**Kick-off: tin wind-up walking robot**

Our collectors want a shelf piece that also performs: a tin wind-up toy robot in the 1950s style, with a box head, box body, two arms with claws and two legs that walk. It sells to adults, in the middle of our price range. Plan for 20,000 a year.

**What it must do**
- Walk at least 0.6 m and for at least 15 seconds on one full winding, with its body upright, on smooth tables and floors with joints up to 1 mm high.
- Start and stop at any moment with one finger and no more than 5 N.
- Hold each arm at whatever angle the owner sets by hand.
- Not topple when its stand is tilted 8 degrees in any direction, arms hanging.

**What it must stand**
- 0.25 N·m on the winder, from an owner who doesn't stop in time.
- A 25 N push on the start/stop control at either end of its travel.
- Dry rooms only. Owners won't open it, so it gets no service.

**Size and mass**
- Between 200 and 250 mm tall. With its arms hanging it must fit a display box 125 mm wide and 105 mm deep inside. A loose winder may lie beside it.
- No more than 350 g, winder included.

**How we work**
- We are a tin toy maker. Artwork is printed and varnished on flat sheet before anything is formed, so no later step may heat or repaint a decorated face.
- Assembly is by hand at benches with simple fixtures.
- The tooling budget is tight: use one tool for left and right wherever the shape allows.

## Design

**What the brief comes down to**

The robot weighs at most 3.4 N. It must turn one winding into 0.6 m of travel without falling, and everything printed must be joined cold. The hard loads come from hands: 0.25 N·m at the winder and 25 N at the stop control.

**Walking without falling**

1. *Both feet stay on the floor and roll.* A true step lifts one foot. With 33.5 mm feet at 52 mm centres, the body must first move 26 − 16.75 = 9.3 mm sideways. At an estimated centre of mass 101 mm up, that is a 5° lean with no margin left, so a sideways tilt in mid-step topples it. Instead, each foot has four rubber-tyred rollers. Pawls let both pairs turn forward only, so a leg swinging back pushes the body on.

2. *The legs swing ±5.7°.* Each hangs on a 3 mm cross rod. A crank pin with 3 mm throw, 30 mm above the hip, runs in a slot in the leg plate: asin(3/30) = 5.7°. Over the 81 mm leg the stroke is 2 × 81 × 0.1 = 16 mm. A 5 mm throw strides further, but with a nearly spent spring it leaves 0.3 N to push the rolling foot, whose drag is estimated at 1.7 × 0.1 = 0.2 N. The 3 mm throw leaves 0.5 N.

3. *A link keeps each foot level.* A foot fixed to its leg would tilt 5.7° and lift one end of its 50 mm wheelbase by 5 mm. A channel-section link, 14 mm ahead of the leg's pivots and also 81 mm long, makes a parallelogram. It runs inside the leg, out of sight.

4. *The foot's rim stands 2 mm off the floor*, which clears the 1 mm joints.

**Enough spring for 0.6 m**

5. *The mainspring is a flat spiral, 10 × 0.3 mm.* It gives 27 N·mm a turn, so 6.5 turns from free to solid give 175 N·mm. Stress is 6 × 175 / (10 × 0.3²) = 1,170 MPa, which suits strip hardened to a tensile strength of 1,700 MPa or more. Strip 0.4 mm thick, wound as far at the same length, would see 1,560 MPa.

6. *One 60-tooth wheel feeds two trains.* A 12-tooth pinion turns the crank five times per turn, so five useful turns give 25 cycles. Each ratchet tooth is 1.9 mm of floor, so a stroke loses about 1 mm: 25 × 2 × 15 = 0.75 m.

7. *A star wheel and weighted anchor set the pace.* Without them the spring would empty itself in a rush. Ratios of 6 and 5 turn the star 30 times per arbor turn.

| Axis | Available | Needed |
|---|---|---|
| Crank, spring nearly spent | 27 × 1.5 / 5 = 8 N·mm; the feet part by 2 × 8.1 mm per radian, so 8 / 16 = 0.5 N at the rolling foot | about 0.2 N, but 0.8 N at a 1 mm joint |
| Star, fully wound | 175 / 30 = 6 N·mm at most | the lever's lug holds about 1 N |
| Shoulder | 21 N × 0.15 × (2.4 + 1.9) mm = 14 N·mm of friction | about 6 N·mm |

8. *The crankshaft is straight.* A bent crank couldn't pass the 2.6 mm bearing holes in the motor's plates. Acetal cranks are pressed on flats once the motor is closed, half a turn apart.

9. *Winding slips through a spring-steel disc.* Its two pawls drop into twelve windows of the main wheel, a click every 30°.

**Hands on the toy**

10. *The key enters on the left, 18 mm ahead of the shoulder*, so that it passes the hanging arm, and its wings turn outside it. At 0.25 N·m the arbor's 3 mm square sees 250 / (0.208 × 27) = 45 MPa and the 4 mm zinc shank 20 MPa.

11. *The stop acts on the star, where torque is least.* A lug swings edge first between two points, and the star's thrust draws it in. Braking the main wheel would mean holding 175 N·mm.

12. *Two frame lugs take the 25 N push.* The handle's tip is 21.9 mm from the pivot and the lugs 7.9 mm, so a lug sees 69 N. The lever's 5 × 1.2 mm section sees 25 × 14 / 5 = 70 MPa.

13. *Coil springs hold arms and lever by friction.* Squeezed from 6.7 to 4.2 mm, each gives about 21 N. One spring serves all three places.

**A printed skin that closes cold**

14. *Shells are 0.23 mm tinplate (soft steel like DC01), the legs 0.25 mm, closed by folded tabs.* Solder or welds would burn the print, and screws need thicker metal. The torso's front, the face and the head's back have 45° bevels with slots; the shell's tabs lie over the bevel and tuck in. At the torso's back it is the other way round: the panel has the tabs and the shell the slots.

15. *Boxes are folded, rounded shapes drawn.* Drawing an 88 mm high torso would stretch its artwork. Arms, feet, neck and crown are shallow enough to draw.

16. *The motor is the backbone.* Its two 0.6 mm plates reach from the torso's floor to the neck, so tangs on them hold floor, shell and neck together, and the legs hang on the plates.

**How it is made**

- Folded sheet: progressive dies; whether 20,000 a year can carry them isn't shown yet. Tabs need straight edges, and slots with a little play.
- Flat wheels and plates: blanked. Each motor plate's bearing holes are pierced together, which keeps the gear centres true.
- Main wheel: hard-rolled strip about as strong as S355, 1.2 mm thick, because it takes the full spring torque.
- Pins, shafts and rivets: cold-headed C10C wire. The arbor also gets a sawn groove for the spring.
- Pinions: turned and hobbed brass. Collar, bushes and link hubs: headed brass.
- Wheels and cranks: moulded acetal. Ears: moulded ABS. Key: die-cast zinc.
- Spacers: cut brass tube. Tyres: cut rubber tube. Springs: coiled spring steel.
- Bought: arm, shoulder and ear washers, and the rivet in the spring's outer loop.
- Shared left and right: leg shell and plate, arm plate, claw, foot chassis, crank. The foot shells share their drawing tools.
- There are no cables, batteries or hoses.

**How it goes together**

1. Stake the wheels on their pinions, and press pinions and anchor on their shafts. Coil the mainspring into a keeper ring and build up the arbor.
2. Lay the motor frame on a nest that holds the shafts upright. Fit post, lever and shafts, close the cover, fold the frame's tangs over it and rivet the post to it, then draw off the keeper.
3. Build each leg with its link, foot and rollers; rivet and close each arm.
4. Pass the hip and link rods through the motor. Add spacers, cranks, bushes and legs, then pinch the rods' ends.
5. Slide in the floor and lower the torso shell. Push the arms in and pinch their rods through the open front.
6. Close front and back; fit neck, head shell, crown and ears. Push the ears' washers on from inside, then fit face and head back.
7. Test with three turns of the key.

Bearings get a drop of oil at assembly. Tabs stand only a few bendings, so repair is a last resort.

**Check against the brief**

- Height: met, 219.8 mm, between 200 and 250 mm.
- Box, 125 mm wide and 105 mm deep: met. 112.4 mm wide; 99 mm deep at most, with one leg back and an arm 12° forward. On its stand, toes at the edge and legs level, it takes 103 mm.
- Mass: estimated at 285 to 325 g with the stand, but without the wider spring. Its extra 6 mm add about 16 g, which makes up to 341 g of the 350 g allowed; the longer shafts' share is to be worked out, and the robot weighed with stand, spring and key.
- Distance and time: estimated at 0.75 m and 22 s; to be tested. The wider spring drives the anchor faster, roughly with the root of its torque: 16 mm wide, it leaves 22 / √1.6 = 17 s.
- Upright body: met, the links keep it parallel to the feet, within about 2° of play.
- 1 mm joints: the rim clears them, but an 11 mm roller needs 0.7 × 3.4 / 4 = 0.6 N to climb one, besides its drag. A nearly spent spring gives 0.5 N, so this is missed in the last useful turn, after about 0.6 m or, with friction in the gears, sooner. The mainspring needs a wider strip, at least 10 × (0.6 + 0.2) / 0.5 = 16 mm, with the gears' friction to be measured and added; that sets the motor's plates further apart and makes winding stiffer. The pushing foot may also slip at any joint. Its front pair alone would need a friction coefficient of (0.6 + 0.2) / (3.4 / 4) = 0.94, so the rear pair has a pawl too, which hooks over its ratchet from the ankle pin. That halves it to 0.47; whether the tyres grip so well on a smooth, dusty floor is to be tested.
- Tilt: estimated at 11° before it topples; to be tested. Facing downhill it would roll away, because the rollers are free forward. So it has a display stand, a 90 × 78 mm plate of 0.4 mm tinplate, whose front edge rises 4.6 mm, past the 2 mm gap under the toes, and stops them. That is one more piece to tool and pack.
- Arms hold: calculated with about twice the friction needed; to be tested.
- Stop force: 21 N × 0.15 × (2.4 + 4) mm / 21.9 mm = about 1 N, within 5 N. "At any moment" is missed now and then: the lug can meet a star point dead on and wants a second push. An over-centre spring that tips in the first third of the lever's travel, before the lug reaches the points, must keep pressing it until the next gap comes round; its force is to be worked out within the 5 N.
- 25 N on the control: met by calculation, with 70 MPa in the lever and about 40 MPa in the frame's lug; soft galvanised sheet yields at about 140 MPa.
- 0.25 N·m winding: key and arbor pass, with 20 and 45 MPa against the 120 MPa or so at which either metal yields in shear. There is no slip clutch, so the spring's hook and loop take whatever exceeds 175 N·mm; to be tested. Each millimetre of extra strip adds 17.5 N·mm to a full winding. At 16 mm that makes 280 N·mm, more than 0.25 N·m, and puts 22 MPa in the key and 50 MPa in the arbor; both must be checked again for the final width.
- No heat on printed faces: met. Melting the ears' stems inside the head would heat the print outside, because tin this thin passes it on, so push-on spring washers hold them cold.
- One tool for left and right: met where the shape allows; the arm shells need a set for each hand.
- Dry rooms without service: wear and rust are to be tested.
- Hand assembly: planned with a nest, a keeper ring and small setting tools; the bench time is to be worked out.
- Price and tooling budget: not costed; dies, pieces and bench time must be, before release.

The model below still has the 10 mm spring and the friction-held lever. Both must be put right before release.

design.py (build123d, millimetres) builds the pieces and their assembly, and ends with product, the parts list, where each made piece names the folder of its shop programs. Its other words: bodies: what moves as one, the first standing still; joins: how the copies of a body hold; joints: a tree, each at 0 in the pose drawn; stops: copies that meet at the end of a range; loops: pins that close a linkage; couples: gears, screws, belts and cables; followers: pushed along until they touch; rolls: how it runs on the floor; springs: their two ends; order: each copy with the way it comes from, and how far; show: about six seconds of the product at work; along: threaded on before the wire is fixed; beside: lies by the product; pushed: stays until it is moved on; bends: pressed aside as the other moves; yearly: how many are made in a year; spec: the ratings, loads, sizes and flows of such a product; drives: what moves each axis. Part 1 of 3:

FILE: design.py
"""Clockwork walking robot of tinplate. It faces -y, its left is +x, and every axis runs along x.

A spring motor in the torso turns a crankshaft that swings the legs against each other. Links keep the
feet level, and pawls let their rollers turn forward only, so each backward stroke pushes the robot on.
"""

import math
from functools import cache

from build123d import *


def sin(angle):
    return math.sin(math.radians(angle))


def cos(angle):
    return math.cos(math.radians(angle))


def tan(angle):
    return math.tan(math.radians(angle))


def polar(radius, angle, centre=(0, 0)):
    return centre[0] + radius * cos(angle), centre[1] + radius * sin(angle)


def meshed(line, phase, teeth, pinion_teeth):
    """The turn that puts a pinion's gap on the tooth of a wheel, which stands at that phase."""
    return line + 180 + (180 - (phase - line) * teeth) / pinion_teeth


SIDES = (-1, 1)  # right, left
ON_BASE = (Align.CENTER, Align.CENTER, Align.MIN)
FROM_END = (Align.MIN, Align.CENTER)

# Tinplate and its tabs
TIN = 0.23
FOLD_R = 0.5
TAB_R = 0.15
TAB_LAP = 2.5  # what a folded tab lies on
SNUG = 0.02  # between a folded tab and its sheet
SLOT_PLAY = 0.1  # round a tab in its slot
BEVEL = 2.5
BEVEL_R = 0.8
CLASP_REACH = 1.6  # along a bevel, from its rim to its slot
CLASP_SLOT, CLASP_NOTCH = 0.7, 0.6
CLASP_SLOT_AT = CLASP_REACH + CLASP_SLOT / 2 - SLOT_PLAY
CLASP_TUCK = 0.9
RELIEF_LEAN = 42
RELIEF_R = 0.8
DRAW_R = 1.2  # at the mouth of a drawing die

# Torso
TORSO_W = 78
TORSO_Z, TORSO_H = 82, 88
TOP_FRONT, TORSO_BACK = -26.5, 23.5
BACK_BEVEL = 4
BAND_H, BAND_SLOPE = 20, 38
BELLY_LEAN = 9
CREASE_R = 3.5
CREASE = (TOP_FRONT - BAND_H * tan(BAND_SLOPE), TORSO_H - BAND_H)
BELLY_FOOT = (CREASE[0] + CREASE[1] * tan(BELLY_LEAN), 0)
TORSO_TAB_W = 6.5
BACK_CLASP_Z, BACK_TAB_X = 62, 11
ARCH_W, ARCH_H, ARCH_R, ARCH_PROUD = 56, 11.5, 7, 1.2
SWELL_R, SWELL_H = 10, 15.5
CROTCH_W, CROTCH_H, CROTCH_R = 41, 4, 2
KEY_HOLE = 7
FLOOR_T = 0.4
FLOOR_INSET, FLOOR_LEG_PLAY, FLOOR_SLOT_R = 1.8, 0.9, 6
FLOOR_TAB_W, FLOOR_TAB_Y = 4, (-23.5, 14)
FLOOR_LUG_W = 9
APRON_H = 7
APRON_W = 68  # it reaches past the leg slots and stiffens the strips in front of them
APRON_TONGUE_X, APRON_TONGUE_R = 15, 3

# Head
HEAD_W, HEAD_D, HEAD_H = 51, 39, 42.5
HEAD_Y, HEAD_Z = -1.5, 175.5
HEAD_TAB_W, HEAD_TAB_Z = 4.5, 30
FACE_PROUD = 1.5
BROW_W, BROW_H, BROW_Z = 35.5, 7.5, 34.5
NOSE_W, NOSE_Z = 7.5, 14.5
EYE_D, EYE_X, EYE_Z = 10, 12.7, 24.5
MOUTH_W, MOUTH_H, MOUTH_Z = 37, 9.5, 7.5
FACE_CORNER_R = 2.2
CHIN_W, CHIN_NOTCH_W, CHIN_NOTCH_H = 19, 32, 1.2
CROWN_W, CROWN_D, CROWN_H, CROWN_CORNER_R, CROWN_EDGE_R = 36, 31, 1.8, 3, 1.6
CROWN_TAB_W, CROWN_TAB_LAP, CROWN_TAB_FOLD = 6, 1.2, 80
EAR_Z = 20
EAR_RIDGES = ((7.5, 0), (6.6, 2.4), (5, 3.8), (2.8, 4.5))  # radius, height
EAR_DIMPLE_R, EAR_DIMPLE_H = 1.6, 0.4
EAR_WALL, EAR_STEM_D, EAR_STEM_L = 1.2, 3, 2.5
EAR_WASHER = (9, 0.3)  # outside, thickness
NECK_W, NECK_D, NECK_Y, NECK_CORNER_R, NECK_EDGE_R = 30, 28, 1.5, 4, 2
NECK_H = HEAD_Z - TORSO_Z - TORSO_H
NECK_CLASP_H = 3.5
NECK_CLASP_LAP = 1.5
NECK_LIP_W, NECK_LIP_H, NECK_LIP_Y = 9, 4.5, 8.5  # they back the head's sides
NECK_TANG_Y = (-6, 6)  # the motor's tangs, folded inside the neck

# Arms: outlines are (back, up) from the shoulder with the upper arm plumb
SHOULDER_Z = 155.5
ARM_X = 44
ARM_POSE = {-1: -12, 1: 12}
ARM_OUTLINE = ((-10.5, 12.5, 5.5), (-14.5, -38.5, 7), (-32.5, -47, 6.5), (-23, -61.5, 7), (14, -44.5, 11), (8.5, 12.5, 5.5))
ARM_CREST = ((20, 11.8), (3.5, 11.8), (-1, 10), (-26, 10), (-38, 11), (-48, 10), (-70, 9.5))  # up, thickness
ARM_CREST_R, ARM_EDGE_R = 9, 5
ARM_TAB_W = 4
ARM_TABS = ((0, 0.4), (3, 0.6), (4, 0.55))  # edge of the outline, share of its length
ARM_PLATE_T, ARM_PLATE_RIM = 0.4, 0.7
WRIST, CLAW_ANGLE = (-27.5, -55), 221
CLAW_T, CLAW_Z, CLAW_BEND_R = 1.5, 3, 0.8
CLAW_SHANK_W, CLAW_SHANK_L = 8, 3
CLAW_JAW = ((2, 4, 1.5), (8.5, 12.5, 3), (16, 10.5, 4), (21.5, 7, 1), (19.5, 3.5, 1), (12, 6, 2), (8, 2.5, 2))
CLAW_TANG_W, CLAW_RIVET_LIP = 4, 0.5
SHOULDER_ROD_D, SHOULDER_HOLE, SHOULDER_ROD_IN = 3, 3.1, 6
ROD_FLANGE_D, ROD_FLANGE_T, ROD_SQUARE, ROD_HEAD_D, ROD_HEAD_T = 7, 0.8, 3, 5.5, 0.8
ARM_WASHER = (4.3, 12, 1)  # ISO 7093 M4
SHOULDER_WASHER = (3.2, 7, 0.5)  # ISO 7089 M3
ARM_SPRING_D, ARM_SPRING_WIRE, ARM_SPRING_COILS, ARM_SPRING_FREE = 5.5, 0.7, 2.5, 6.7
ARM_SPRING_L = ARM_X - ROD_FLANGE_T - TORSO_W / 2

# Legs
LEG_X, LEG_W, LEG_D = 26, 11.3, 43
LEG_BEVEL = (4, 9.5)
LEG_FOLD_R = 1
LEG_T, LEG_PLATE_T = 0.25, 0.5
LEG_TAB_W, LEG_TAB_LAP, LEG_TAB_Z = 5.5, 4.5, (25, 71)
HIP_Z, ANKLE_Z = 92, 11
LEG_L = HIP_Z - ANKLE_Z
LEG_TOP = 84.5
LEG_EYE_R = 3.5
TONGUE_W = 11
LINK_AT = (-14, -3.5)  # from hip and from ankle
LINK_W, LINK_T, LINK_EYE_R, LINK_FLANGE_H, LINK_FLANGE_END = 4, 0.5, 2.8, 2.2, 4.5
LINK_HUB_D, LINK_HUB_NECK_D, LINK_HUB_LIP = 3.4, 2.8, 0.3
LINK_X = LEG_X - LEG_W / 2 + LEG_PLATE_T + 0.1
WIRE_D, WIRE_HOLE = 2, 2.1  # rods, pins and spindles
HIP_ROD_D, HIP_HOLE, HIP_SPACER_D = 3, 3.1, 4
HEAD_RATIO, HEAD_HEIGHT = 1.7, 0.35  # of a rivet head, in shank diameters
SPACER_D, SPACER_WALL, SPACER_L = 3, 0.4, 10.5
PINCH_L, PINCH_PLAY = 2, 0.3  # a wire's end, pinched flat to half its thickness
END_PLAY = 0.15
LEAD_IN, POINT = 0.3, 0.5  # at a bore, and at the end of a wire
GRIP = 0.05  # interference under a knurl, whose ridges stand 0.1 higher; knurls are drawn plain

# Feet
FOOT_W, FOOT_L, FOOT_H, FOOT_Y, FOOT_Z = 33.5, 65, 12, -3, 2
FOOT_CORNER_R, FOOT_EDGE_R, FOOT_DRAFT = 5, 3, 2
FOOT_LIP, INSTEP_L, INSTEP_H = 0.6, 47, 1.6
FOOT_TOP = FOOT_Z + FOOT_H
LEG_PLAY = (0.5, 0.9)  # round a leg in the foot
CHASSIS_T = 0.5
CHEEK_X = LEG_W / 2 + LEG_PLAY[0]
CHEEK_OUT = CHEEK_X + CHASSIS_T
CHASSIS_END = 3.5  # beyond the axles
SOLE_SLOT_W, SOLE_SLOT_L = 6, 38  # lets grit out
CHEEK_WINDOWS, CHEEK_WINDOW_Z = ((-25, -17.5), (-10.5, -3.5), (3.5, 17)), (4.3, 10.3)  # from and to
FOOT_TANG_W, FOOT_TANG_X, FOOT_TANG_Y = 4, 9.5, 9.5
AXLE_Y, AXLE_D, AXLE_HOLE = (-29, 21), 2.4, 2.5
TYRE_D, TYRE_W, DRUM_D = 11, 3, 8
TYRE_STRETCH = 0.4
AXLE_Z = TYRE_D / 2
HUB_D, HUB_L, RIM_D, RIM_T, INNER_RIM_D, INNER_RIM_T = 4.4, 2.4, 9.4, 1, 9, 0.8
WHEEL_X = CHEEK_OUT + END_PLAY
AXLE_L = 2 * (WHEEL_X + HUB_L + TYRE_W)
CLICK_TEETH, CLICK_ROOT_D, CLICK_ANGLE = 18, 6.4, 70
PAWL_T, PAWL_EYE_R, PAWL_PIVOT_D, PAWL_HOLE = 1, 2.8, 2.6, 2.8
PAWL_NOSE, PAWL_RAKE = 2.2, 14
REAR_PAWL_EYE_R, HOOK_L = 2.4, 1.5  # the eye clears the foot's top

# Motor: places are (y, z) from the hip axis
MODULE, PRESSURE_ANGLE, SHIFT = 0.5, 20, 0.4
MAIN_TEETH, CRANK_TEETH, SECOND_TEETH, PINION_TEETH = 60, 12, 50, 10
WHEEL_BACKLASH, PINION_BACKLASH = 0.08, 0.04
WHEEL_T, MAIN_T, MAIN_ROOT_R = 0.8, 1.2, 0.15
CRANK_AT, THROW, CRANK_D, CRANK_HOLE = (0, 30), 3, 2.5, 2.6
CRANK_SEAT_D, CRANK_COLLAR_D, CRANK_END, CRANK_FLAT, CRANK_FLAT_L = 3, 4.4, 17.5, 0.85, 6.5
CRANK_BOSS_D, CRANK_WEB_T, CRANK_WEB_R, CRANK_PIN_D, CRANK_DRAFT = 6, 2, 2.5, 3, 1
BUSH_D, BUSH_L, BUSH_FLANGE_D, BUSH_FLANGE_T = 4, 3, 5.5, 0.6  # rollers on the crank pins
BUSH_X = LEG_X - LEG_W / 2 - END_PLAY
CRANK_FACE = BUSH_X - BUSH_FLANGE_T - SLOT_PLAY
CRANK_LINE, SECOND_LINE, ESCAPE_LINE, POST_LINE = 0, 90, 5, -60  # lines of centres; the arbor lies ahead of the hanging arm
ARBOR_AT = polar(-MODULE * ((MAIN_TEETH + CRANK_TEETH) / 2 + SHIFT), CRANK_LINE, CRANK_AT)
SECOND_AT = polar(MODULE * ((MAIN_TEETH + PINION_TEETH) / 2 + SHIFT), SECOND_LINE, ARBOR_AT)
ESCAPE_AT = polar(MODULE * (SECOND_TEETH + PINION_TEETH) / 2, ESCAPE_LINE, SECOND_AT)
SECOND_TURN = meshed(SECOND_LINE, 0, MAIN_TEETH, PINION_TEETH)
ESCAPE_TURN = meshed(ESCAPE_LINE, SECOND_TURN, SECOND_TEETH, PINION_TEETH)
ANCHOR_SPAN, POST_SPAN = 10, 19
ANCHOR_AT = polar(ANCHOR_SPAN, 90, ESCAPE_AT)
POST_AT = polar(POST_SPAN, POST_LINE, ARBOR_AT)
POST_D, POST_FOOT_D = 3, 4
FRAME_X, FRAME_T = 9, 0.6  # inner faces of the plates
FRAME_FRONT, FRAME_BACK, FRAME_CHEST, FRAME_SHOULDER, FRAME_NECK, COVER_LIP = -23, 8, 52, 63, -10, 3
FRAME_FOOT, FRAME_TOP = TORSO_Z - HIP_Z, TORSO_Z + TORSO_H - TIN - HIP_Z
FRAME_Y = (FRAME_FRONT + FRAME_BACK) / 2
FRAME_WINDOWS = (((-19.5, -12.5), (1.5, 24)), ((-5, 4.5), (4.5, 25)), ((-14, 4), (35, 43.5)))  # from and to
BRIDGE_W, LOW_BRIDGE_Z, BACK_BRIDGE_Z = 14, FRAME_FOOT + 2, 65
TANG_W, BRIDGE_TANG_PITCH, FLOOR_TANG_PITCH = 3, 8, 23
MOTOR_PLAY = 0.25  # at each end of a shaft
PIVOT_D, PIVOT_HOLE, PIVOT_L = 1.5, 1.6, 3  # the pivots reach into the nest that holds the shafts upright for the cover
SPINDLE_L = 2 * (FRAME_X - MOTOR_PLAY)
SPINDLE_COLLAR_D, SHAFT_COLLAR_T = 3.4, 0.8
PINION_L, BOSS_D, BOSS_KEY, BOSS_LIP = 4.5, 3.6, 0.8, 0.4
BORE_LEAD_IN = 0.2
SECOND_X = -FRAME_X + 2 * BOSS_LIP
ESCAPE_X = SECOND_X - BOSS_LIP + PINION_L
SEAT_X = SECOND_X + WHEEL_T + PINION_L  # the collars that pinions and anchor are pressed up to
CRANK_PINION_L, CRANK_HUB_D = 4, 4.4
CRANK_HUB_L = FRAME_X - MOTOR_PLAY + SEAT_X - CRANK_PINION_L
MAIN_X = -5.3
JOURNAL_D, SQUARE, STEM_D, BARREL_D = 3, 3, 4, 6  # arbor
DISC_SQUARE, DISC_SQUARE_D, DISC_SQUARE_L = 4, 5.2, 1.5
COLLAR_D, SLEEVE_D, COLLAR_FLANGE_D, COLLAR_FLANGE_T = 5, 7, 8.5, 1
ARBOR_PLAY = 0.1
ARBOR_END, KEY_SQUARE_L, ARBOR_POINT = 37, 9, 0.9
GROOVE_W, GROOVE_L, GROOVE_R, GROOVE_SAW_D = 0.8, 7, 1.6, 12
DISC_T, DISC_R, DISC_GAP = 0.3, 11.5, 0.1
DISC_X = MAIN_X + MAIN_T + DISC_GAP
BARREL_X = DISC_X + DISC_T
CLICK_W, CLICK_SLIT, CLICK_ARC, CLICK_RAMP, CLICK_BEND_R, CLICK_TIP_L = 2.5, 1.2, 60, 25, 1.5, 2
WINDOWS, WINDOW_L, WINDOW_PLAY = 12, 3.2, 0.45  # a click every 30 degrees
SPRING_W, SPRING_T, SPRING_X = 10, 0.3, 3
SPRING_START = GROOVE_R + SPRING_T
SPRING_HALF_TURNS, SPRING_PITCH, SPRING_HOOK_R = 41, 0.5, 0.6
LOOP_ANGLE, LOOP_BEND_R, LOOP_LAP, LOOP_RIVET_D = 40, 2, 5, 2  # the spring's riveted outer end
LOOP_GRIP = 2 * SPRING_T + SLOT_PLAY
SPRING_TURNS = 6.5  # from free to solid; 1.7 of them are wound as it is drawn
STAR_POINTS, STAR_TIP_R, STAR_ROOT_R, STAR_CORNER_R = 9, 7.4, 5, 0.4
ANCHOR_T, PALLET_R, PALLET_ANGLE, PALLET_WEDGE, PALLET_L = 1.5, 6.2, 50, 30, 2.8
ANCHOR_EYE_R, ANCHOR_CORNER_R = 2.6, 0.6
ANCHOR_X = SEAT_X - ANCHOR_T
WEIGHT_AT, WEIGHT_D, WEIGHT_L, WEIGHT_STEM_D = (-8.5, -0.5), 6.5, 2, 2.5
LEVER_T, LEVER_W, LEVER_EYE_R, LEVER_SWING = 1.2, 5, 4, 20
STOP_ANGLE, STOP_ARM, STOP_LUG_W = -30, 10, 3
STOP_GAP, STOP_DRAW = 0.5, 2.8  # along the star's flank, from its root to the lug's edge and to the line of the lever's pivot
STOP_ROOT = polar(STAR_ROOT_R, STOP_ANGLE, ESCAPE_AT)
STOP_TIP = polar(STAR_TIP_R, STOP_ANGLE - 180 / STAR_POINTS, ESCAPE_AT)
STOP_FLANK = math.degrees(math.atan2(STOP_TIP[1] - STOP_ROOT[1], STOP_TIP[0] - STOP_ROOT[0]))
LEVER_AT = polar(math.hypot(STOP_ARM, STOP_DRAW - STOP_GAP), STOP_FLANK + 90, polar(STOP_DRAW, STOP_FLANK, STOP_ROOT))
PADDLE_L, PADDLE_H, PADDLE_OUT, LEVER_SLOT_PLAY = 6.5, 7.5, 3.5, 0.6
GATE_Y, GATE_LUG_W, GATE_LUG_L = 19.5, 4, 2.5  # two lugs of the frame stop the lever
LEVER_PIVOT_D, LEVER_HEAD_D, LEVER_HEAD_T = 3.5, 6, 1

# Key: its bow turns outside the arm
KEY_BARREL_D, KEY_BARREL_L, KEY_BORE, KEY_BORE_L, KEY_DRAFT = 6, 12, SQUARE + 0.5, 10, 1
KEY_L, KEY_SHANK_D, KEY_MOUTH_D = 40, 4, 4.8
KEY_T, KEY_WING_R, KEY_WING_X, KEY_WING_HOLE = 2, 6.5, 9, 6
KEY_AT = (0, 56)

# Stand: its front edge stops the toes
STAND_W, STAND_L, STAND_T, STAND_EDGE_H, STAND_CORNER_R = 90, 78, 0.4, 5, 3
STAND_AT = (0, 125)


# Features that several pieces share


def rounded(corners):
    """A polygon from (x, y, radius) corners; a corner without a radius stays sharp."""
    with BuildSketch(mode=Mode.PRIVATE) as shape:
        points = [corner[:2] for corner in corners]
        turning = sum(a[0] * b[1] - a[1] * b[0] for a, b in zip(points, points[1:] + points[:1]))
        Polygon(*(points if turning > 0 else points[::-1]), align=None)
        for x, y, *radius in corners:
            if radius and radius[0]:
                fillet(shape.vertices().sort_by_distance((x, y, 0))[0], radius[0])
    return shape.sketch


def inset(outline, amount):
    with BuildSketch(mode=Mode.PRIVATE) as shape:
        add(outline)
        if amount:
            offset(amount=-amount)
    return shape.sketch


def plate(width, length, radius):
    with BuildSketch(mode=Mode.PRIVATE) as shape:
        RectangleRounded(width, length, radius)
    return shape.sketch


def window(across, along, radius):
    """A rounded rectangle from its two spans."""
    return Pos(sum(across) / 2, sum(along) / 2) * plate(across[1] - across[0], along[1] - along[0], radius)


def channel(points, radius, t):
    """The section of a folded sheet whose outside runs anticlockwise through the points."""
    with BuildSketch(mode=Mode.PRIVATE) as shape:
        with BuildLine():
            FilletPolyline(*points, radius=radius + t)
            offset(amount=t, side=Side.LEFT)
        make_face()
    return shape.sketch


def edges_on(part, plane):
    return part.edges().filter_by(lambda e: all(abs(plane.to_local_coords(e @ u).Z) < 1e-4 for u in (0, 0.4, 1)))


def emboss(part, outline, plane, height, lean, top_r, root_r, skin):
    """Raises a field from the face in the plane; with skin, the same field on the sheet's inner side."""
    base = plane.offset(-skin)
    before = [e @ 0.5 for e in edges_on(part, base)]
    extrude(base * inset(outline, skin * tan((90 - lean) / 2)), height, dir=base.z_dir, taper=lean)
    fillet(edges_on(part, base.offset(height)), top_r - skin)
    fillet([e for e in edges_on(part, base) if all((e @ 0.5 - p).length > 1e-3 for p in before)], root_r + skin)


def sheet_edge(at, along, through):
    """A place on a sheet's edge: y points along the sheet and off it, z through its thickness."""
    return Plane(at, x_dir=Vector(along).cross(Vector(through)), z_dir=through)


def bend(start, width, angle, t, radius):
    """Bends the sheet on from an edge, toward z if the angle is positive; gives the new edge."""
    centre = t + radius if angle > 0 else -radius
    axis = Axis(start.from_local_coords((0, 0, centre)), start.x_dir * math.copysign(1, angle))
    revolve(start.location * Pos(0, 0, t / 2) * Rot(X=90) * Face.make_rect(width, t), axis, abs(angle))
    return Plane(start.location * Pos(0, 0, centre) * Rot(X=angle) * Pos(0, 0, -centre))


def flat(start, width, length, t, corner=0):
    """Runs the sheet on from an edge; gives the new edge."""
    shape = rounded([(-width / 2, 0), (width / 2, 0), (width / 2, length, corner), (-width / 2, length, corner)])
    extrude(start * shape, t, dir=start.z_dir)
    return Plane(start.location * Pos(0, length))


def tab(start, width, t, stem, folds, folded):
    """A round-ended tab: a straight stem, then (angle, length) folds, which are straight until it is set."""
    tip = 0.45 * min(width, 2 * folds[-1][1])
    if not folded:
        stem, folds = stem + sum(math.radians(abs(a)) * (TAB_R + t / 2) + length for a, length in folds), ()
    if stem:
        start = flat(start, width, stem, t, 0 if folds else tip)
    for k, (angle, length) in enumerate(folds, 1):
        start = flat(bend(start, width, angle, t, TAB_R), width, length, t, tip * (k == len(folds)))


def lap_tab(start, width, t, other_t, folded, way=1, lap=TAB_LAP):
    """A tab that passes another sheet and is folded flat behind it."""
    tab(start, width, t, other_t + SNUG - TAB_R, [(90 * way, lap)], folded)


def lap_slot(start, width, t, depth, outward=0):
    """The slot that a tab at this edge passes; outward opens it to the sheet's rim."""
    size = (width + 2 * SLOT_PLAY, 2 * depth, t + 2 * SLOT_PLAY + outward)
    with Locations(start.location * Pos(0, 0, (t - outward) / 2)):
        Box(*size, mode=Mode.SUBTRACT)


def clasp_tab(start, width, folded):
    """A tab that is laid over a panel's bevel and tucked into its slot."""
    ease = TAB_R * tan(22.5)
    over = CLASP_REACH - TIN / cos(45) - ease - TAB_R + 2 * SNUG
    tab(start, width, TIN, TIN + SNUG / cos(45) - ease, [(45, over), (90, CLASP_TUCK)], folded)


def clasp_seat(start):
    """The panel's bevel under the clasp tab at this edge: y runs up it from the rim, z into the panel."""
    return Plane(start.location * Rot(X=45))


def clasp_slots(starts, width):
    """A notch in the rim lets each tab out, and a slot takes its tip."""
    for start in starts:
        with BuildSketch(clasp_seat(start), mode=Mode.PRIVATE) as holes:
            Rectangle(width + 4 * SLOT_PLAY, 2 * CLASP_NOTCH)
            with Locations((0, CLASP_SLOT_AT)):
                SlotCenterToCenter(width, CLASP_SLOT)
        extrude(holes.sketch, 2 * TIN, both=True, mode=Mode.SUBTRACT)


def hood(width, height):
    """The section of a top with two sides and bevelled shoulders."""
    half = [(width / 2, 0), (width / 2, height - BEVEL), (width / 2 - BEVEL, height)]
    return channel(half + [(-x, z) for x, z in half[::-1]], FOLD_R, TIN)


def rivet_head(d, z, way, folded=True):
    """The head on a shank's end at z, pointing up or down; until it is set, the tail that it is upset from."""
    head_d, height = HEAD_RATIO * d, HEAD_HEIGHT * d
    with BuildPart(Plane((0, 0, z), z_dir=(0, 0, way)), mode=Mode.PRIVATE) as head:
        Cylinder(head_d / 2, height, align=ON_BASE)
        fillet(head.edges().sort_by(Axis.Z)[-(way > 0)], 0.7 * height)
    add(head.part if folded else Solid.make_cylinder(d / 2, head.part.volume / (math.pi * d * d / 4), Plane((0, 0, z), z_dir=(0, 0, way))))


def rod(d, start, end):
    with Locations((0, 0, start)):
        Cylinder(d / 2, end - start, align=ON_BASE)


def pointed(d, z, length):
    """A wire's end that runs on from z, up or down, and is pointed to find its hole."""
    tip = z + length
    outline = rounded([(0, z), (d / 2, z), (d / 2, tip - math.copysign(POINT, length)), (d / 2 - POINT, tip), (0, tip)])
    revolve(Plane.XZ * outline, Axis.Z)


def pinched_end(d, z, way, folded):
    """A wire's end beyond z, pinched flat from the side; until it is set, it is pointed."""
    if not folded:
        return pointed(d, z, way * PINCH_L)
    half, tip = math.pi * d / 4, z + way * PINCH_L
    extrude(Plane.YZ * rounded([(-half, z), (half, z), (half, tip, d / 2), (-half, tip, d / 2)]), d / 4, both=True)


def lead_in(part, size):
    """Chamfers the lower mouth of a bore."""
    chamfer(part.edges().filter_by(GeomType.CIRCLE).group_by(Axis.Z)[0].sort_by(SortBy.RADIUS)[0], size)


def ring(bore, outside, length):
    with BuildPart() as part:
        with BuildSketch():
            Circle(outside / 2)
            Circle(bore / 2, mode=Mode.SUBTRACT)
        extrude(amount=length)
    return part.part


def gear_outline(teeth, shift, backlash):
    """Involute teeth, the first on +x."""
    pitch = MODULE * teeth / 2
    base, tip, root = pitch * cos(PRESSURE_ANGLE), pitch + MODULE * (1 + shift), pitch - MODULE * (1.25 - shift)
    unwound = lambda r: math.degrees(math.tan(a := math.acos(min(base / r, 1))) - a)
    thick = MODULE * (math.pi / 2 + 2 * shift * tan(PRESSURE_ANGLE)) - backlash
    half = lambda r: math.degrees(thick / 2 / pitch) + unwound(pitch) - unwound(r)
    low = max(base, root)
    lines = []
    for middle in (360 * k / teeth for k in range(teeth)):
        for side in SIDES:
            lines.append(Edge.make_three_point_arc(*(polar(r, middle + side * half(r)) for r in (low, (low + tip) / 2, tip))))
            if root < low:
                lines.append(Edge.make_line(*(polar(r, middle + side * half(r)) for r in (root, low))))
        lines.append(Edge.make_circle(tip, Plane.XY, middle - half(tip), middle + half(tip)))
        lines.append(Edge.make_circle(root, Plane.XY, middle + half(root), middle + 360 / teeth - half(root)))
    face = Face(Wire(lines))
    return face if face.normal_at().Z > 0 else -face


def sector(inner, outer, start, end):
    with BuildSketch(mode=Mode.PRIVATE) as shape:
        with BuildLine():
            inside = CenterArc((0, 0), inner, start, end - start)
            outside = CenterArc((0, 0), outer, start, end - start)
            Line(inside @ 0, outside @ 0)
            Line(inside @ 1, outside @ 1)
        make_face()
    return shape.sketch


def bent_line(start, heading, moves, left=0):
    """A line in the XY plane from moves: (length,) runs straight, (angle, radius) turns left. left: it runs that far beside their line."""
    with BuildLine(mode=Mode.PRIVATE) as line:
        for move in moves:
            if len(move) == 1:
                start = PolarLine(start, move[0], heading) @ 1
            else:
                start = JernArc(start, polar(1, heading), move[1] - math.copysign(1, move[0]) * left, move[0]) @ 1
                heading += move[0]
    return line.wire()


# Head: each piece's origin is the middle of the head's underside, but the ear's is the middle of its seat

FACE = Plane((0, -HEAD_D / 2, 0), x_dir=(1, 0, 0), z_dir=(0, -1, 0))
CROWN_TABS = [sheet_edge((s * CROWN_W / 2, 0, HEAD_H), (0, 0, -1), (-s, 0, 0)) for s in SIDES]
NECK_TANGS = [sheet_edge((s * (FRAME_X + FRAME_T), y, TORSO_H - TIN), (0, 0, 1), (-s, 0, 0)) for s in SIDES for y in NECK_TANG_Y]  # from the torso's origin
NECK_CLASPS = [sheet_edge((s * HEAD_W / 2, 0, -TIN), (s, 0, 0), (0, 0, 1)) for s in SIDES]
CHIN = sheet_edge((0, -HEAD_D / 2, 0), (0, 0, -1), (0, 1, 0))


def head_clasps(way):
    return [sheet_edge((s * HEAD_W / 2, way * (HEAD_D / 2 - BEVEL), HEAD_TAB_Z), (0, way, 0), (-s, 0, 0)) for s in SIDES]


@cache
def make_head_shell(folded=True):
    with BuildPart() as part:
        extrude(Plane.XZ * hood(HEAD_W, HEAD_H), HEAD_D / 2 - BEVEL, both=True)
        for start in head_clasps(-1) + head_clasps(1):
            clasp_tab(start, HEAD_TAB_W, folded)
        for start in CROWN_TABS:
            lap_slot(start, CROWN_TAB_W, TIN, 2 * TIN)
        with BuildSketch(Plane.YZ):
            with Locations((0, EAR_Z)):
                Circle(EAR_STEM_D / 2 + SLOT_PLAY)
            with Locations((0, NECK_CLASP_H + CLASP_SLOT / 2)):
                Rectangle(HEAD_TAB_W + 2 * SLOT_PLAY, CLASP_SLOT)
        extrude(amount=HEAD_W, both=True, mode=Mode.SUBTRACT)
    return part.part


@cache
def head_back_form(skin):
    """The form of a panel that is bevelled at its top and sides; skin gives the inner side of its sheet."""
    with BuildPart() as form:
        with BuildSketch(FACE.offset(-skin)):
            with Locations((0, HEAD_H / 2 - 2 * BEVEL)):
                Rectangle(HEAD_W - 2 * skin * tan(22.5), HEAD_H + 4 * BEVEL - 2 * skin * tan(22.5))
        extrude(amount=-2 * BEVEL)
        chamfer(edges_on(form, FACE.offset(-skin)), BEVEL)
        fillet(edges_on(form, FACE.offset(-skin)), BEVEL_R - skin)
        split(bisect_by=FACE.offset(-BEVEL - skin))
    return form.part


@cache
def face_form(skin):
    brow_top, brow_foot = BROW_Z + BROW_H / 2, BROW_Z - BROW_H / 2
    half = [(NOSE_W / 2, NOSE_Z, FACE_CORNER_R), (NOSE_W / 2, brow_foot, RELIEF_R), (BROW_W / 2, brow_foot, FACE_CORNER_R), (BROW_W / 2, brow_top, FACE_CORNER_R)]
    brow = rounded(half + [(-x, z, r) for x, z, r in half[::-1]])
    mouth = Pos(0, MOUTH_Z) * plate(MOUTH_W, MOUTH_H, FACE_CORNER_R)
    with BuildSketch() as eyes:
        with Locations(*((s * EYE_X, EYE_Z) for s in SIDES)):
            Circle(EYE_D / 2)
    with BuildPart() as form:
        add(head_back_form(skin))
        for field in (brow, mouth, *eyes.faces()):
            emboss(form, field, FACE, FACE_PROUD, RELIEF_LEAN, RELIEF_R, RELIEF_R - TIN, skin)
    return form.part


def head_panel(form):
    """Trimmed open at its foot and notched at its top corners."""
    x, notch = HEAD_W / 2, BEVEL + BEVEL_R / 2
    half = [(x, 0), (x, HEAD_H - notch), (x - notch, HEAD_H - notch), (x - notch, HEAD_H)]
    with BuildPart() as part:
        add(form(0))
        add(form(TIN), mode=Mode.SUBTRACT)
        extrude(FACE.offset(-BEVEL) * rounded(half + [(-x, z) for x, z in half[::-1]]), 3 * BEVEL, dir=FACE.z_dir, mode=Mode.INTERSECT)
        clasp_slots(head_clasps(-1), HEAD_TAB_W)
    return part.part


@cache
def make_face_plate(folded=True, embossed=True):
    """The chin is a wide tab between two notches, folded under the head's floor."""
    inner, outer = CHIN_W / 2, CHIN_NOTCH_W / 2
    with BuildPart() as part:
        add(head_panel(face_form if embossed else head_back_form))
        for s in SIDES:
            notch = rounded([(s * inner, 0), (s * outer, 0), (s * (outer - CHIN_NOTCH_H), CHIN_NOTCH_H, FOLD_R), (s * inner, CHIN_NOTCH_H, FOLD_R)])
            extrude(FACE * notch, 2 * TIN, both=True, mode=Mode.SUBTRACT)
        lap_tab(CHIN, CHIN_W, TIN, TIN, folded)
    return part.part


@cache
def make_head_back():
    return head_panel(head_back_form)


@cache
def crown_form(skin, skirt=0):
    with BuildPart() as form:
        extrude(Plane.XY.offset(HEAD_H - skirt) * inset(plate(CROWN_W, CROWN_D, CROWN_CORNER_R), skin), CROWN_H + skirt - skin)
        fillet(form.edges().group_by(Axis.Z)[-1], CROWN_EDGE_R - skin)
    return form.part


@cache
def make_crown(folded=True):
    with BuildPart() as part:
        add(crown_form(0))
        add(crown_form(TIN), mode=Mode.SUBTRACT)
        for start in CROWN_TABS:
            tab(start, CROWN_TAB_W, TIN, TIN + SNUG - TAB_R, [(CROWN_TAB_FOLD, CROWN_TAB_LAP)], folded)
    return part.part


@cache
def make_ear():
    (rim, _), (_, top) = EAR_RIDGES[0], EAR_RIDGES[-1]
    with BuildPart() as part:
        with BuildSketch(Plane.XZ):
            with BuildLine():
                for low, high in zip(EAR_RIDGES, EAR_RIDGES[1:]):
                    RadiusArc(low, high, -1.2 * math.dist(low, high))
                dimple = (EAR_DIMPLE_R + EAR_DIMPLE_H, top), (EAR_DIMPLE_R - EAR_DIMPLE_H, top - EAR_DIMPLE_H), (0, top - EAR_DIMPLE_H)
                Polyline(EAR_RIDGES[-1], *dimple, (0, 0), (EAR_STEM_D / 2, 0), (EAR_STEM_D / 2 + 0.1, top - EAR_WALL))
                RadiusArc((EAR_STEM_D / 2 + 0.1, top - EAR_WALL), (rim - EAR_WALL, 0), rim - EAR_WALL)
                Line((rim - EAR_WALL, 0), (rim, 0))
            make_face()
        revolve(axis=Axis.Z)
        pointed(EAR_STEM_D, 0, -EAR_STEM_L)
    return part.part


@cache
def make_ear_washer():
    """It is pushed on the ear's stem from inside the head, and bites. It is drawn flat."""
    return ring(EAR_STEM_D - GRIP, *EAR_WASHER)


@cache
def neck_form(skin, margin=0):
    """The head's floor with the neck drawn down from it, as seen from below."""
    under = Plane((0, 0, -TIN), x_dir=(1, 0, 0), z_dir=(0, 0, -1))
    with BuildPart() as form:
        with BuildSketch(under.offset(-skin)):
            Rectangle(HEAD_W + 2 * margin, HEAD_D + 2 * margin)
        extrude(amount=-NECK_H)
        outline = Pos(0, HEAD_Y - NECK_Y) * plate(NECK_W, NECK_D, NECK_CORNER_R)
        emboss(form, outline, under, NECK_H - TIN, FOOT_DRAFT, NECK_EDGE_R, DRAW_R, skin)
    return form.part


NECK_LIP_X = HEAD_W / 2 - 2 * TIN - SNUG - FOLD_R  # where the lips leave the floor


@cache
def make_neck(folded=True):
    """Each side of the head stands between two lips within and a tab without, which passes its slot and is folded down behind it."""
    with BuildPart() as part:
        add(neck_form(0))
        add(neck_form(TIN), mode=Mode.SUBTRACT)
        chamfer(part.edges().filter_by(Axis.Z).filter_by(lambda e: abs(e.center().X) > HEAD_W / 2 - TIN), BEVEL)
        for s in SIDES:
            for k in SIDES:
                start = sheet_edge((s * NECK_LIP_X, k * NECK_LIP_Y, -TIN), (s, 0, 0), (0, 0, 1))
                with Locations(start.location):
                    Box(NECK_LIP_W + 2 * FOLD_R, BEVEL, 4 * TIN, align=(Align.CENTER, Align.MIN, Align.CENTER), mode=Mode.SUBTRACT)
                flat(bend(start, NECK_LIP_W, 90, TIN, FOLD_R), NECK_LIP_W, NECK_LIP_H - FOLD_R, TIN, 1)
        for start in NECK_CLASPS:
            tab(start, HEAD_TAB_W, TIN, 0, [(90, NECK_CLASP_H - 2 * TAB_R + 5 * SNUG), (90, TIN - TAB_R + SNUG), (90, NECK_CLASP_LAP)], folded)
        lap_slot(CHIN, CHIN_W, TIN, 2 * TIN, outward=1)
        for start in NECK_TANGS:
            lap_slot(Plane(Pos(0, -HEAD_Y, TORSO_Z - HEAD_Z) * start.location), TANG_W, FRAME_T, 4 * TIN)
    return part.part


# Torso: each piece's origin lies under the hips, at the foot of the shell

BELLY = Plane((0, *BELLY_FOOT), x_dir=(1, 0, 0), z_dir=(0, -cos(BELLY_LEAN), -sin(BELLY_LEAN)))
BAND = Plane((0, *CREASE), x_dir=(1, 0, 0), z_dir=(0, -cos(BAND_SLOPE), sin(BAND_SLOPE)))
FRONT_CLASPS = [sheet_edge(face.from_local_coords((s * TORSO_W / 2, length / 2, -BEVEL)), face.z_dir, (-s, 0, 0))
                for face, length in ((BELLY, CREASE[1] / cos(BELLY_LEAN)), (BAND, BAND_H / cos(BAND_SLOPE))) for s in SIDES]
BACK_CLASPS = [sheet_edge((s * TORSO_W / 2, TORSO_BACK - BACK_BEVEL, BACK_CLASP_Z), (s * cos(45), -sin(45), 0), (-s * sin(45), -cos(45), 0)) for s in SIDES]
FLOOR_TABS = [sheet_edge((s * TORSO_W / 2, y, 0), (0, 0, -1), (-s, 0, 0)) for y in FLOOR_TAB_Y for s in SIDES]
FLOOR_TANGS = [sheet_edge((s * (FRAME_X + FRAME_T), FRAME_Y + k * FLOOR_TANG_PITCH / 2, 0), (0, 0, -1), (-s, 0, 0)) for s in SIDES for k in SIDES]
HIP_UP = HIP_Z - TORSO_Z


def chest_profile(depth):
    """The torso from the side, drawn in by depth and run on past its top and foot."""
    past = 20
    top, foot = polar(past, 90 - BAND_SLOPE, (TOP_FRONT, TORSO_H)), polar(past, BELLY_LEAN - 90, BELLY_FOOT)
    return inset(rounded([top, (*CREASE, CREASE_R), foot, (TORSO_BACK, foot[1]), (TORSO_BACK, top[1])]), depth)


def side_outline():
    rear = TORSO_BACK - BACK_BEVEL
    with BuildSketch() as side:
        add(chest_profile(BEVEL))
        add(rounded([(TOP_FRONT, CREASE[1]), (rear, CREASE[1]), (rear, TORSO_H), (TOP_FRONT, TORSO_H)]))
        add(rounded([(CREASE[0], 0), (rear, 0), (rear, TORSO_H), (CREASE[0], TORSO_H)]), mode=Mode.INTERSECT)
    return side.sketch


@cache
def make_torso_shell(folded=True):
    with BuildPart() as part:
        extrude(Plane.XZ * hood(TORSO_W, TORSO_H), TORSO_W, both=True)
        extrude(Plane.YZ * side_outline(), TORSO_W, both=True, mode=Mode.INTERSECT)
        for start in FRONT_CLASPS:
            clasp_tab(start, TORSO_TAB_W, folded)
        clasp_slots(BACK_CLASPS, TORSO_TAB_W)
        for start in FLOOR_TABS:
            lap_tab(start, FLOOR_TAB_W, TIN, FLOOR_T, folded)
        for start in NECK_TANGS:
            lap_slot(start, TANG_W, FRAME_T, 2 * TIN)
        with BuildSketch(Plane.YZ):
            with Locations((0, SHOULDER_Z - TORSO_Z)):
                Circle(SHOULDER_HOLE / 2)
        extrude(amount=TORSO_W, both=True, mode=Mode.SUBTRACT)
        with BuildSketch(Plane.YZ):
            with Locations((ARBOR_AT[0], ARBOR_AT[1] + HIP_UP)):
                Circle(KEY_HOLE / 2)
        extrude(amount=TORSO_W, mode=Mode.SUBTRACT)
    return part.part


@cache
def front_form(skin, embossed=True):
    with BuildSketch() as arch:
        RectangleRounded(ARCH_W, 2 * ARCH_H, ARCH_R)
        with Locations((0, SWELL_H - SWELL_R)):
            Circle(SWELL_R)
        fillet(arch.vertices().group_by(Axis.Y)[-1].sort_by_distance((0, 0, 0))[:2], CROTCH_R)
    with BuildPart() as form:
        extrude(Plane.YZ * chest_profile(skin), TORSO_W / 2, both=True)
        front = form.edges().filter_by(lambda e: abs(e.center().X) > TORSO_W / 2 - TIN and e.center().Y < TOP_FRONT)
        chamfer(front, BEVEL + skin * tan(22.5))
        half = TORSO_W / 2 - BEVEL - skin * tan(22.5)
        fillet(form.edges().filter_by(lambda e: abs(abs(e.center().X) - half) < 1e-3 and e.center().Y < TOP_FRONT), BEVEL_R - skin)
        if embossed:
            emboss(form, arch.sketch, BELLY, ARCH_PROUD, RELIEF_LEAN + 10, 2 * RELIEF_R, RELIEF_R, skin)
    return form.part


def front_outline():
    """The front as it is trimmed: notched between the legs, at the crease and at the shoulders."""
    flat_half, notch = TORSO_W / 2 - BEVEL - BEVEL_R / 2, BEVEL / 2
    half = [(CROTCH_W / 2, CROTCH_H, CROTCH_R), (CROTCH_W / 2, 0, notch), (TORSO_W / 2, 0),
            (TORSO_W / 2, CREASE[1] - 1.5 * notch), (flat_half, CREASE[1] - 1.3 * notch), (flat_half, CREASE[1] + notch), (TORSO_W / 2, CREASE[1] + notch),
            (TORSO_W / 2, TORSO_H - 4 * notch), (flat_half, TORSO_H - notch), (flat_half, TORSO_H)]
    return rounded(half + [(-x, *rest) for x, *rest in half[::-1]])


@cache
def make_torso_front(embossed=True):
    with BuildPart() as part:
        add(front_form(0, embossed))
        add(front_form(TIN, embossed), mode=Mode.SUBTRACT)
        extrude(Plane.YZ * side_outline(), TORSO_W, both=True, mode=Mode.SUBTRACT)
        extrude(Plane.XZ * front_outline(), TORSO_W, mode=Mode.INTERSECT)
        clasp_slots(FRONT_CLASPS, TORSO_TAB_W)
    return part.part


def lever_edges(y):
    """The heights from the hip axis that the stop lever sweeps at a place behind its pivot."""
    return LEVER_AT[1] - LEVER_W / 2, LEVER_AT[1] + (y - LEVER_AT[0]) * tan(LEVER_SWING) + LEVER_W / 2 / cos(LEVER_SWING)


@cache
def make_torso_back(folded=True):
    """Two tabs clasp the shell's sides, and two go under the floor."""
    low, high = lever_edges(TORSO_BACK)
    ease, short = BEVEL_R * tan(22.5), TIN * cos(45) + SNUG
    half, top = TORSO_W / 2 - BACK_BEVEL - ease, TORSO_H - BACK_BEVEL - ease
    rims = [((s * half, TORSO_BACK, (top - FOLD_R) / 2), (s, 0, 0), top - FOLD_R) for s in SIDES] + [((0, TORSO_BACK, top), (0, 0, 1), 2 * (half - FOLD_R))]
    with BuildPart() as part:
        with BuildSketch(Plane.XZ.offset(-TORSO_BACK)):
            Rectangle(2 * half, top, align=(Align.CENTER, Align.MIN))
            with Locations((LEVER_T / 2 - FRAME_X, HIP_UP + (low + high) / 2)):
                RectangleRounded(LEVER_T + 2 * LEVER_SLOT_PLAY, high - low + 2 * LEVER_SLOT_PLAY, FOLD_R, mode=Mode.SUBTRACT)
        extrude(amount=TIN)
        for at, outward, length in rims:
            start = bend(sheet_edge(at, outward, (0, -1, 0)), length, 45, TIN, BEVEL_R - TIN)
            flat(start, length, BACK_BEVEL / cos(45) - ease - short, TIN, FOLD_R)
        for start in BACK_CLASPS:
            clasp_tab(flat(Plane(start.location * Pos(0, -short)), TORSO_TAB_W, short, TIN), TORSO_TAB_W, folded)
        for s in SIDES:
            lap_tab(sheet_edge((s * BACK_TAB_X, TORSO_BACK, 0), (0, 0, -1), (0, -1, 0)), TORSO_TAB_W, TIN, FLOOR_T, folded)
    return part.part


@cache
def make_torso_floor():
    """It slides in from the front, round the legs; its apron closes the notch between them."""
    front, rear = BELLY_FOOT[0] + TIN + 2 * FLOOR_T, TORSO_BACK - 2 * TIN
    side, inner, outer = TORSO_W / 2 - FLOOR_INSET, LEG_X - LEG_W / 2 - FLOOR_LEG_PLAY, LEG_X + LEG_W / 2 + FLOOR_LEG_PLAY
    toe = -LEG_D / 2 - 2 * FLOOR_LEG_PLAY
    half = [(side, front + BEVEL / 2, 1), (side, TORSO_BACK - BACK_BEVEL, 1), (outer, TORSO_BACK - BACK_BEVEL, 1), (outer, toe, FLOOR_SLOT_R), (inner, toe, 1), (inner, rear, 1)]
    half = [(APRON_W / 2, front), (APRON_W / 2, front + BEVEL / 2, FOLD_R)] + half
    with BuildPart() as part:
        with BuildSketch(Plane.XY.offset(-FLOOR_T)):
            add(rounded(half + [(-x, *rest) for x, *rest in half[::-1]]))
            with Locations(*((s * (TORSO_W / 2 - FLOOR_INSET), y) for s in SIDES for y in FLOOR_TAB_Y)):
                RectangleRounded(2 * FLOOR_INSET, FLOOR_LUG_W, FLOOR_T)
        extrude(amount=FLOOR_T)
        start = bend(sheet_edge((0, front, -FLOOR_T), (0, -1, 0), (0, 0, 1)), APRON_W, 90 - BELLY_LEAN, FLOOR_T, FLOOR_T)
        flat(start, APRON_W, APRON_H, FLOOR_T, APRON_H / 2)
        tongue = Pos(-APRON_TONGUE_X, 2 * FLOOR_T) * sector(APRON_TONGUE_R - FLOOR_T, APRON_TONGUE_R + SLOT_PLAY, 0, 180)
        extrude(start * tongue, FLOOR_T, dir=start.z_dir, mode=Mode.SUBTRACT)
        for start in FLOOR_TABS:
            lap_slot(start, FLOOR_TAB_W, TIN, 2 * FLOOR_T, outward=1)
        for start in FLOOR_TANGS:
            lap_slot(start, TANG_W, FRAME_T, 2 * FLOOR_T)
    return part.part


# Arms: the origin is the shoulder, on the outer face of the arm's plate; z points away from the torso

CLAW_PLACE = Pos(*WRIST) * Rot(Z=CLAW_ANGLE)
CLAW_NOTCH = (CLAW_SHANK_W, CLAW_SHANK_W + 3 * SLOT_PLAY, 2 * (CLAW_Z + CLAW_T + SLOT_PLAY))
CLAW_FOOT_X = -CLAW_SHANK_L - CLAW_BEND_R - CLAW_T / 2


def arm_tabs():
    starts = []
    for k, share in ARM_TABS:
        a, b = Vector(ARM_OUTLINE[k][:2]), Vector(ARM_OUTLINE[k + 1][:2])
        starts.append(sheet_edge(a + (b - a) * share, (0, 0, -1), Vector(0, 0, 1).cross(b - a).normalized()))
    return starts


@cache
def arm_form(skin, skirt=0):
    (top, _), (end, _) = ARM_CREST[0], ARM_CREST[-1]
    crest = rounded([(top, -ARM_CREST_R), ARM_CREST[0], *((*p, ARM_CREST_R) for p in ARM_CREST[1:-1]), ARM_CREST[-1], (end, -ARM_CREST_R)])
    with BuildPart() as form:
        extrude(Plane.XY.offset(-skirt) * inset(rounded(ARM_OUTLINE), skin), 2 * ARM_CREST_R + skirt)
        extrude(Plane.YZ * inset(crest, skin), -end, both=True, mode=Mode.INTERSECT)
        brim = form.edges().filter_by(lambda e: e.bounding_box().min.Z > ARM_EDGE_R)
        fillet(brim.filter_by(lambda e: not e.geom_type == GeomType.LINE or abs((e % 0).X) < 0.99 or e.center().Y > ARM_OUTLINE[0][1] - 1), ARM_EDGE_R - skin)
    return form.part


@cache
def make_left_arm_shell(folded=True):
    with BuildPart() as part:
        add(arm_form(0))
        add(arm_form(TIN), mode=Mode.SUBTRACT)
        for start in arm_tabs():
            lap_tab(start, ARM_TAB_W, TIN, ARM_PLATE_T, folded)
        with Locations(CLAW_PLACE):
            Box(*CLAW_NOTCH, mode=Mode.SUBTRACT)
    return part.part


@cache
def make_right_arm_shell(folded=True):
    with BuildPart() as part:
        add(mirror(make_left_arm_shell(folded), Plane.XY, mode=Mode.PRIVATE))
    return part.part


@cache
def make_arm_plate():
    with BuildPart() as part:
        with BuildSketch():
            add(inset(rounded(ARM_OUTLINE), -ARM_PLATE_RIM))
            Rectangle(ROD_SQUARE + SLOT_PLAY, ROD_SQUARE + SLOT_PLAY, mode=Mode.SUBTRACT)
            with Locations(CLAW_PLACE * Pos(CLAW_FOOT_X, 0)):
                Rectangle(CLAW_T + SLOT_PLAY, CLAW_TANG_W + SLOT_PLAY, mode=Mode.SUBTRACT)
        extrude(amount=-ARM_PLATE_T)
        for start in arm_tabs():
            lap_slot(start, ARM_TAB_W, TIN, 2 * ARM_PLATE_T, outward=2 * ARM_PLATE_RIM)
    return part.part

@cache
def make_claw(folded=True):
    """The origin is the wrist; x points into the jaw."""
    half = [(-CLAW_SHANK_L, CLAW_SHANK_W / 2), *CLAW_JAW]
    head = (CLAW_TANG_W + 2 * CLAW_RIVET_LIP, CLAW_RIVET_LIP, CLAW_T + 2 * CLAW_RIVET_LIP)
    with BuildPart() as part:
        extrude(Plane.XY.offset(CLAW_Z) * rounded(half + [(x, -y, *r) for x, y, *r in half[::-1]]), CLAW_T)
        start = bend(sheet_edge((-CLAW_SHANK_L, 0, CLAW_Z), (-1, 0, 0), (0, 0, 1)), CLAW_SHANK_W, -90, CLAW_T, CLAW_BEND_R)
        start = flat(flat(start, CLAW_SHANK_W, CLAW_Z - CLAW_BEND_R, CLAW_T), CLAW_TANG_W, ARM_PLATE_T, CLAW_T)
        if folded:
            with Locations(start.location * Pos(0, CLAW_RIVET_LIP / 2, CLAW_T / 2)):
                Box(*head)
        else:
            flat(start, CLAW_TANG_W, math.prod(head) / CLAW_TANG_W / CLAW_T, CLAW_T)
    return part.part


SHOULDER_ROD_END = ARM_X + ARM_PLATE_T + ARM_WASHER[2]
SHOULDER_WASHER_X = TORSO_W / 2 - TIN - SHOULDER_WASHER[2]


@cache
def make_shoulder_rod(folded=True):
    """Its square is riveted in the arm. It turns in the torso's side and the motor's plate; a flat, pinched behind
    the washer and standing on edge along the arm, takes the spring's thrust. z runs out from the robot's middle."""
    flange, head = ARM_X - ROD_FLANGE_T, math.pi / 4 * ROD_HEAD_D**2 * ROD_HEAD_T
    with BuildPart() as part:
        pointed(SHOULDER_ROD_D, flange, SHOULDER_ROD_IN - flange)
        rod(ROD_FLANGE_D, flange, ARM_X)
        with BuildSketch(Plane.XY.offset(ARM_X)):
            Rectangle(ROD_SQUARE, ROD_SQUARE)
        extrude(amount=SHOULDER_ROD_END - ARM_X + (0 if folded else head / ROD_SQUARE**2))
        if folded:
            rod(ROD_HEAD_D, SHOULDER_ROD_END, SHOULDER_ROD_END + ROD_HEAD_T)
            with Locations((0, 0, SHOULDER_WASHER_X - PINCH_L / 2)):
                Box(2 * SHOULDER_ROD_D, 2 * SHOULDER_ROD_D, PINCH_L, mode=Mode.SUBTRACT)
                Box(0.55 * SHOULDER_ROD_D, 1.45 * SHOULDER_ROD_D, PINCH_L)
    return part.part


@cache
def make_arm_spring():
    return ring(ARM_SPRING_D - 2 * ARM_SPRING_WIRE, ARM_SPRING_D, ARM_SPRING_L)


@cache
def make_arm_washer():
    return ring(*ARM_WASHER)


@cache
def make_shoulder_washer():
    return ring(*SHOULDER_WASHER)


# Legs and feet, drawn for the left side: the origin lies on the floor under the ankle

LEG_TABS = [sheet_edge((-LEG_W / 2 + LEG_PLATE_T, s * LEG_D / 2, z), (-1, 0, 0), (0, -s, 0)) for z in LEG_TAB_Z for s in SIDES]
FOOT_TANGS = [sheet_edge((s * (FOOT_TANG_X + CHASSIS_T), k * FOOT_TANG_Y, FOOT_TOP - TIN), (0, 0, 1), (-s, 0, 0)) for s in SIDES for k in SIDES]


def leg_section(inner, play=(0, 0)):
    x, y = LEG_W / 2 + play[0], LEG_D / 2 + play[1]
    half = [(inner, -y), (x - LEG_BEVEL[0], -y), (x, LEG_BEVEL[1] - y)]
    return half + [(a, -b) for a, b in half[::-1]]


def leg_outline(top, width):
    """A leg from the side, with an eye for the ankle and a tongue that rises past the hip."""
    with BuildSketch() as side:
        with Locations((0, (ANKLE_Z + LEG_TOP) / 2)):
            Rectangle(LEG_D, LEG_TOP - ANKLE_Z)
        with Locations((0, ANKLE_Z)):
            Circle(LEG_EYE_R)
        with Locations((0, (top + LEG_TOP - width) / 2)):
            SlotCenterToCenter(top - LEG_TOP + width, width, rotation=90)
        fillet(side.vertices().filter_by(lambda v: abs(v.X) < TONGUE_W and min(abs(v.Y - LEG_TOP), abs(v.Y - ANKLE_Z)) < 1e-3), 1.5)
        for z, d in ((HIP_Z, HIP_HOLE), (ANKLE_Z, WIRE_HOLE)):
            with Locations((0, z)):
                Circle(d / 2, mode=Mode.SUBTRACT)
    return side.sketch


@cache
def make_leg_shell(folded=True):
    with BuildPart() as part:
        extrude(channel(leg_section(-LEG_W / 2 + LEG_PLATE_T), LEG_FOLD_R, LEG_T), HIP_Z + 2 * LEG_EYE_R, dir=(0, 0, 1))
        extrude(Plane.YZ * leg_outline(HIP_Z, 2 * LEG_EYE_R), LEG_W, both=True, mode=Mode.INTERSECT)
        for start in LEG_TABS:
            lap_tab(start, LEG_TAB_W, LEG_T, LEG_PLATE_T, folded, lap=LEG_TAB_LAP)
    return part.part


@cache
def make_leg_plate():
    crank = HIP_Z + CRANK_AT[1]
    with BuildPart() as part:
        with BuildSketch(Plane.YZ.offset(-LEG_W / 2)):
            add(leg_outline(crank + THROW, TONGUE_W))
            with Locations((0, crank)):  # the crank's slot
                SlotCenterToCenter(2 * THROW + 1, BUSH_D + SLOT_PLAY, rotation=90, mode=Mode.SUBTRACT)
        extrude(amount=LEG_PLATE_T)
        for start in LEG_TABS:
            lap_slot(start, LEG_TAB_W, LEG_T, 2 * LEG_PLATE_T, outward=1)
    return part.part


@cache
def foot_form(skin):
    """The foot as it is drawn, on its flange."""
    flange = Plane.XY.offset(FOOT_Z + TIN)
    with BuildPart() as form:
        with BuildSketch(flange.offset(-skin)):
            with Locations((0, FOOT_Y)):
                Rectangle(FOOT_W + 4 * FOOT_H, FOOT_L + 4 * FOOT_H)
        extrude(amount=-FOOT_H)
        emboss(form, Pos(0, FOOT_Y) * plate(FOOT_W, FOOT_L, FOOT_CORNER_R), flange, FOOT_H - TIN, FOOT_DRAFT, FOOT_EDGE_R, DRAW_R, skin)
    return form.part


@cache
def make_left_foot_shell():
    with BuildPart() as part:
        add(foot_form(0))
        add(foot_form(TIN), mode=Mode.SUBTRACT)
        extrude(Pos(0, FOOT_Y) * inset(plate(FOOT_W, FOOT_L, FOOT_CORNER_R), -FOOT_LIP), 2 * FOOT_H, mode=Mode.INTERSECT)
        extrude(Plane.YZ * Pos(FOOT_Y, FOOT_Z) * plate(INSTEP_L, 2 * INSTEP_H, 1), FOOT_W, both=True, mode=Mode.SUBTRACT)
        opening = rounded([(*corner, FOLD_R) for corner in leg_section(-CHEEK_X, LEG_PLAY)])
        extrude(Plane.XY.offset(FOOT_TOP) * opening, -FOOT_EDGE_R, mode=Mode.SUBTRACT)
        for start in FOOT_TANGS:
            lap_slot(start, FOOT_TANG_W, CHASSIS_T, 2 * TIN)
    return part.part


@cache
def make_right_foot_shell():
    with BuildPart() as part:
        add(mirror(make_left_foot_shell(), Plane.YZ, mode=Mode.PRIVATE))
    return part.part
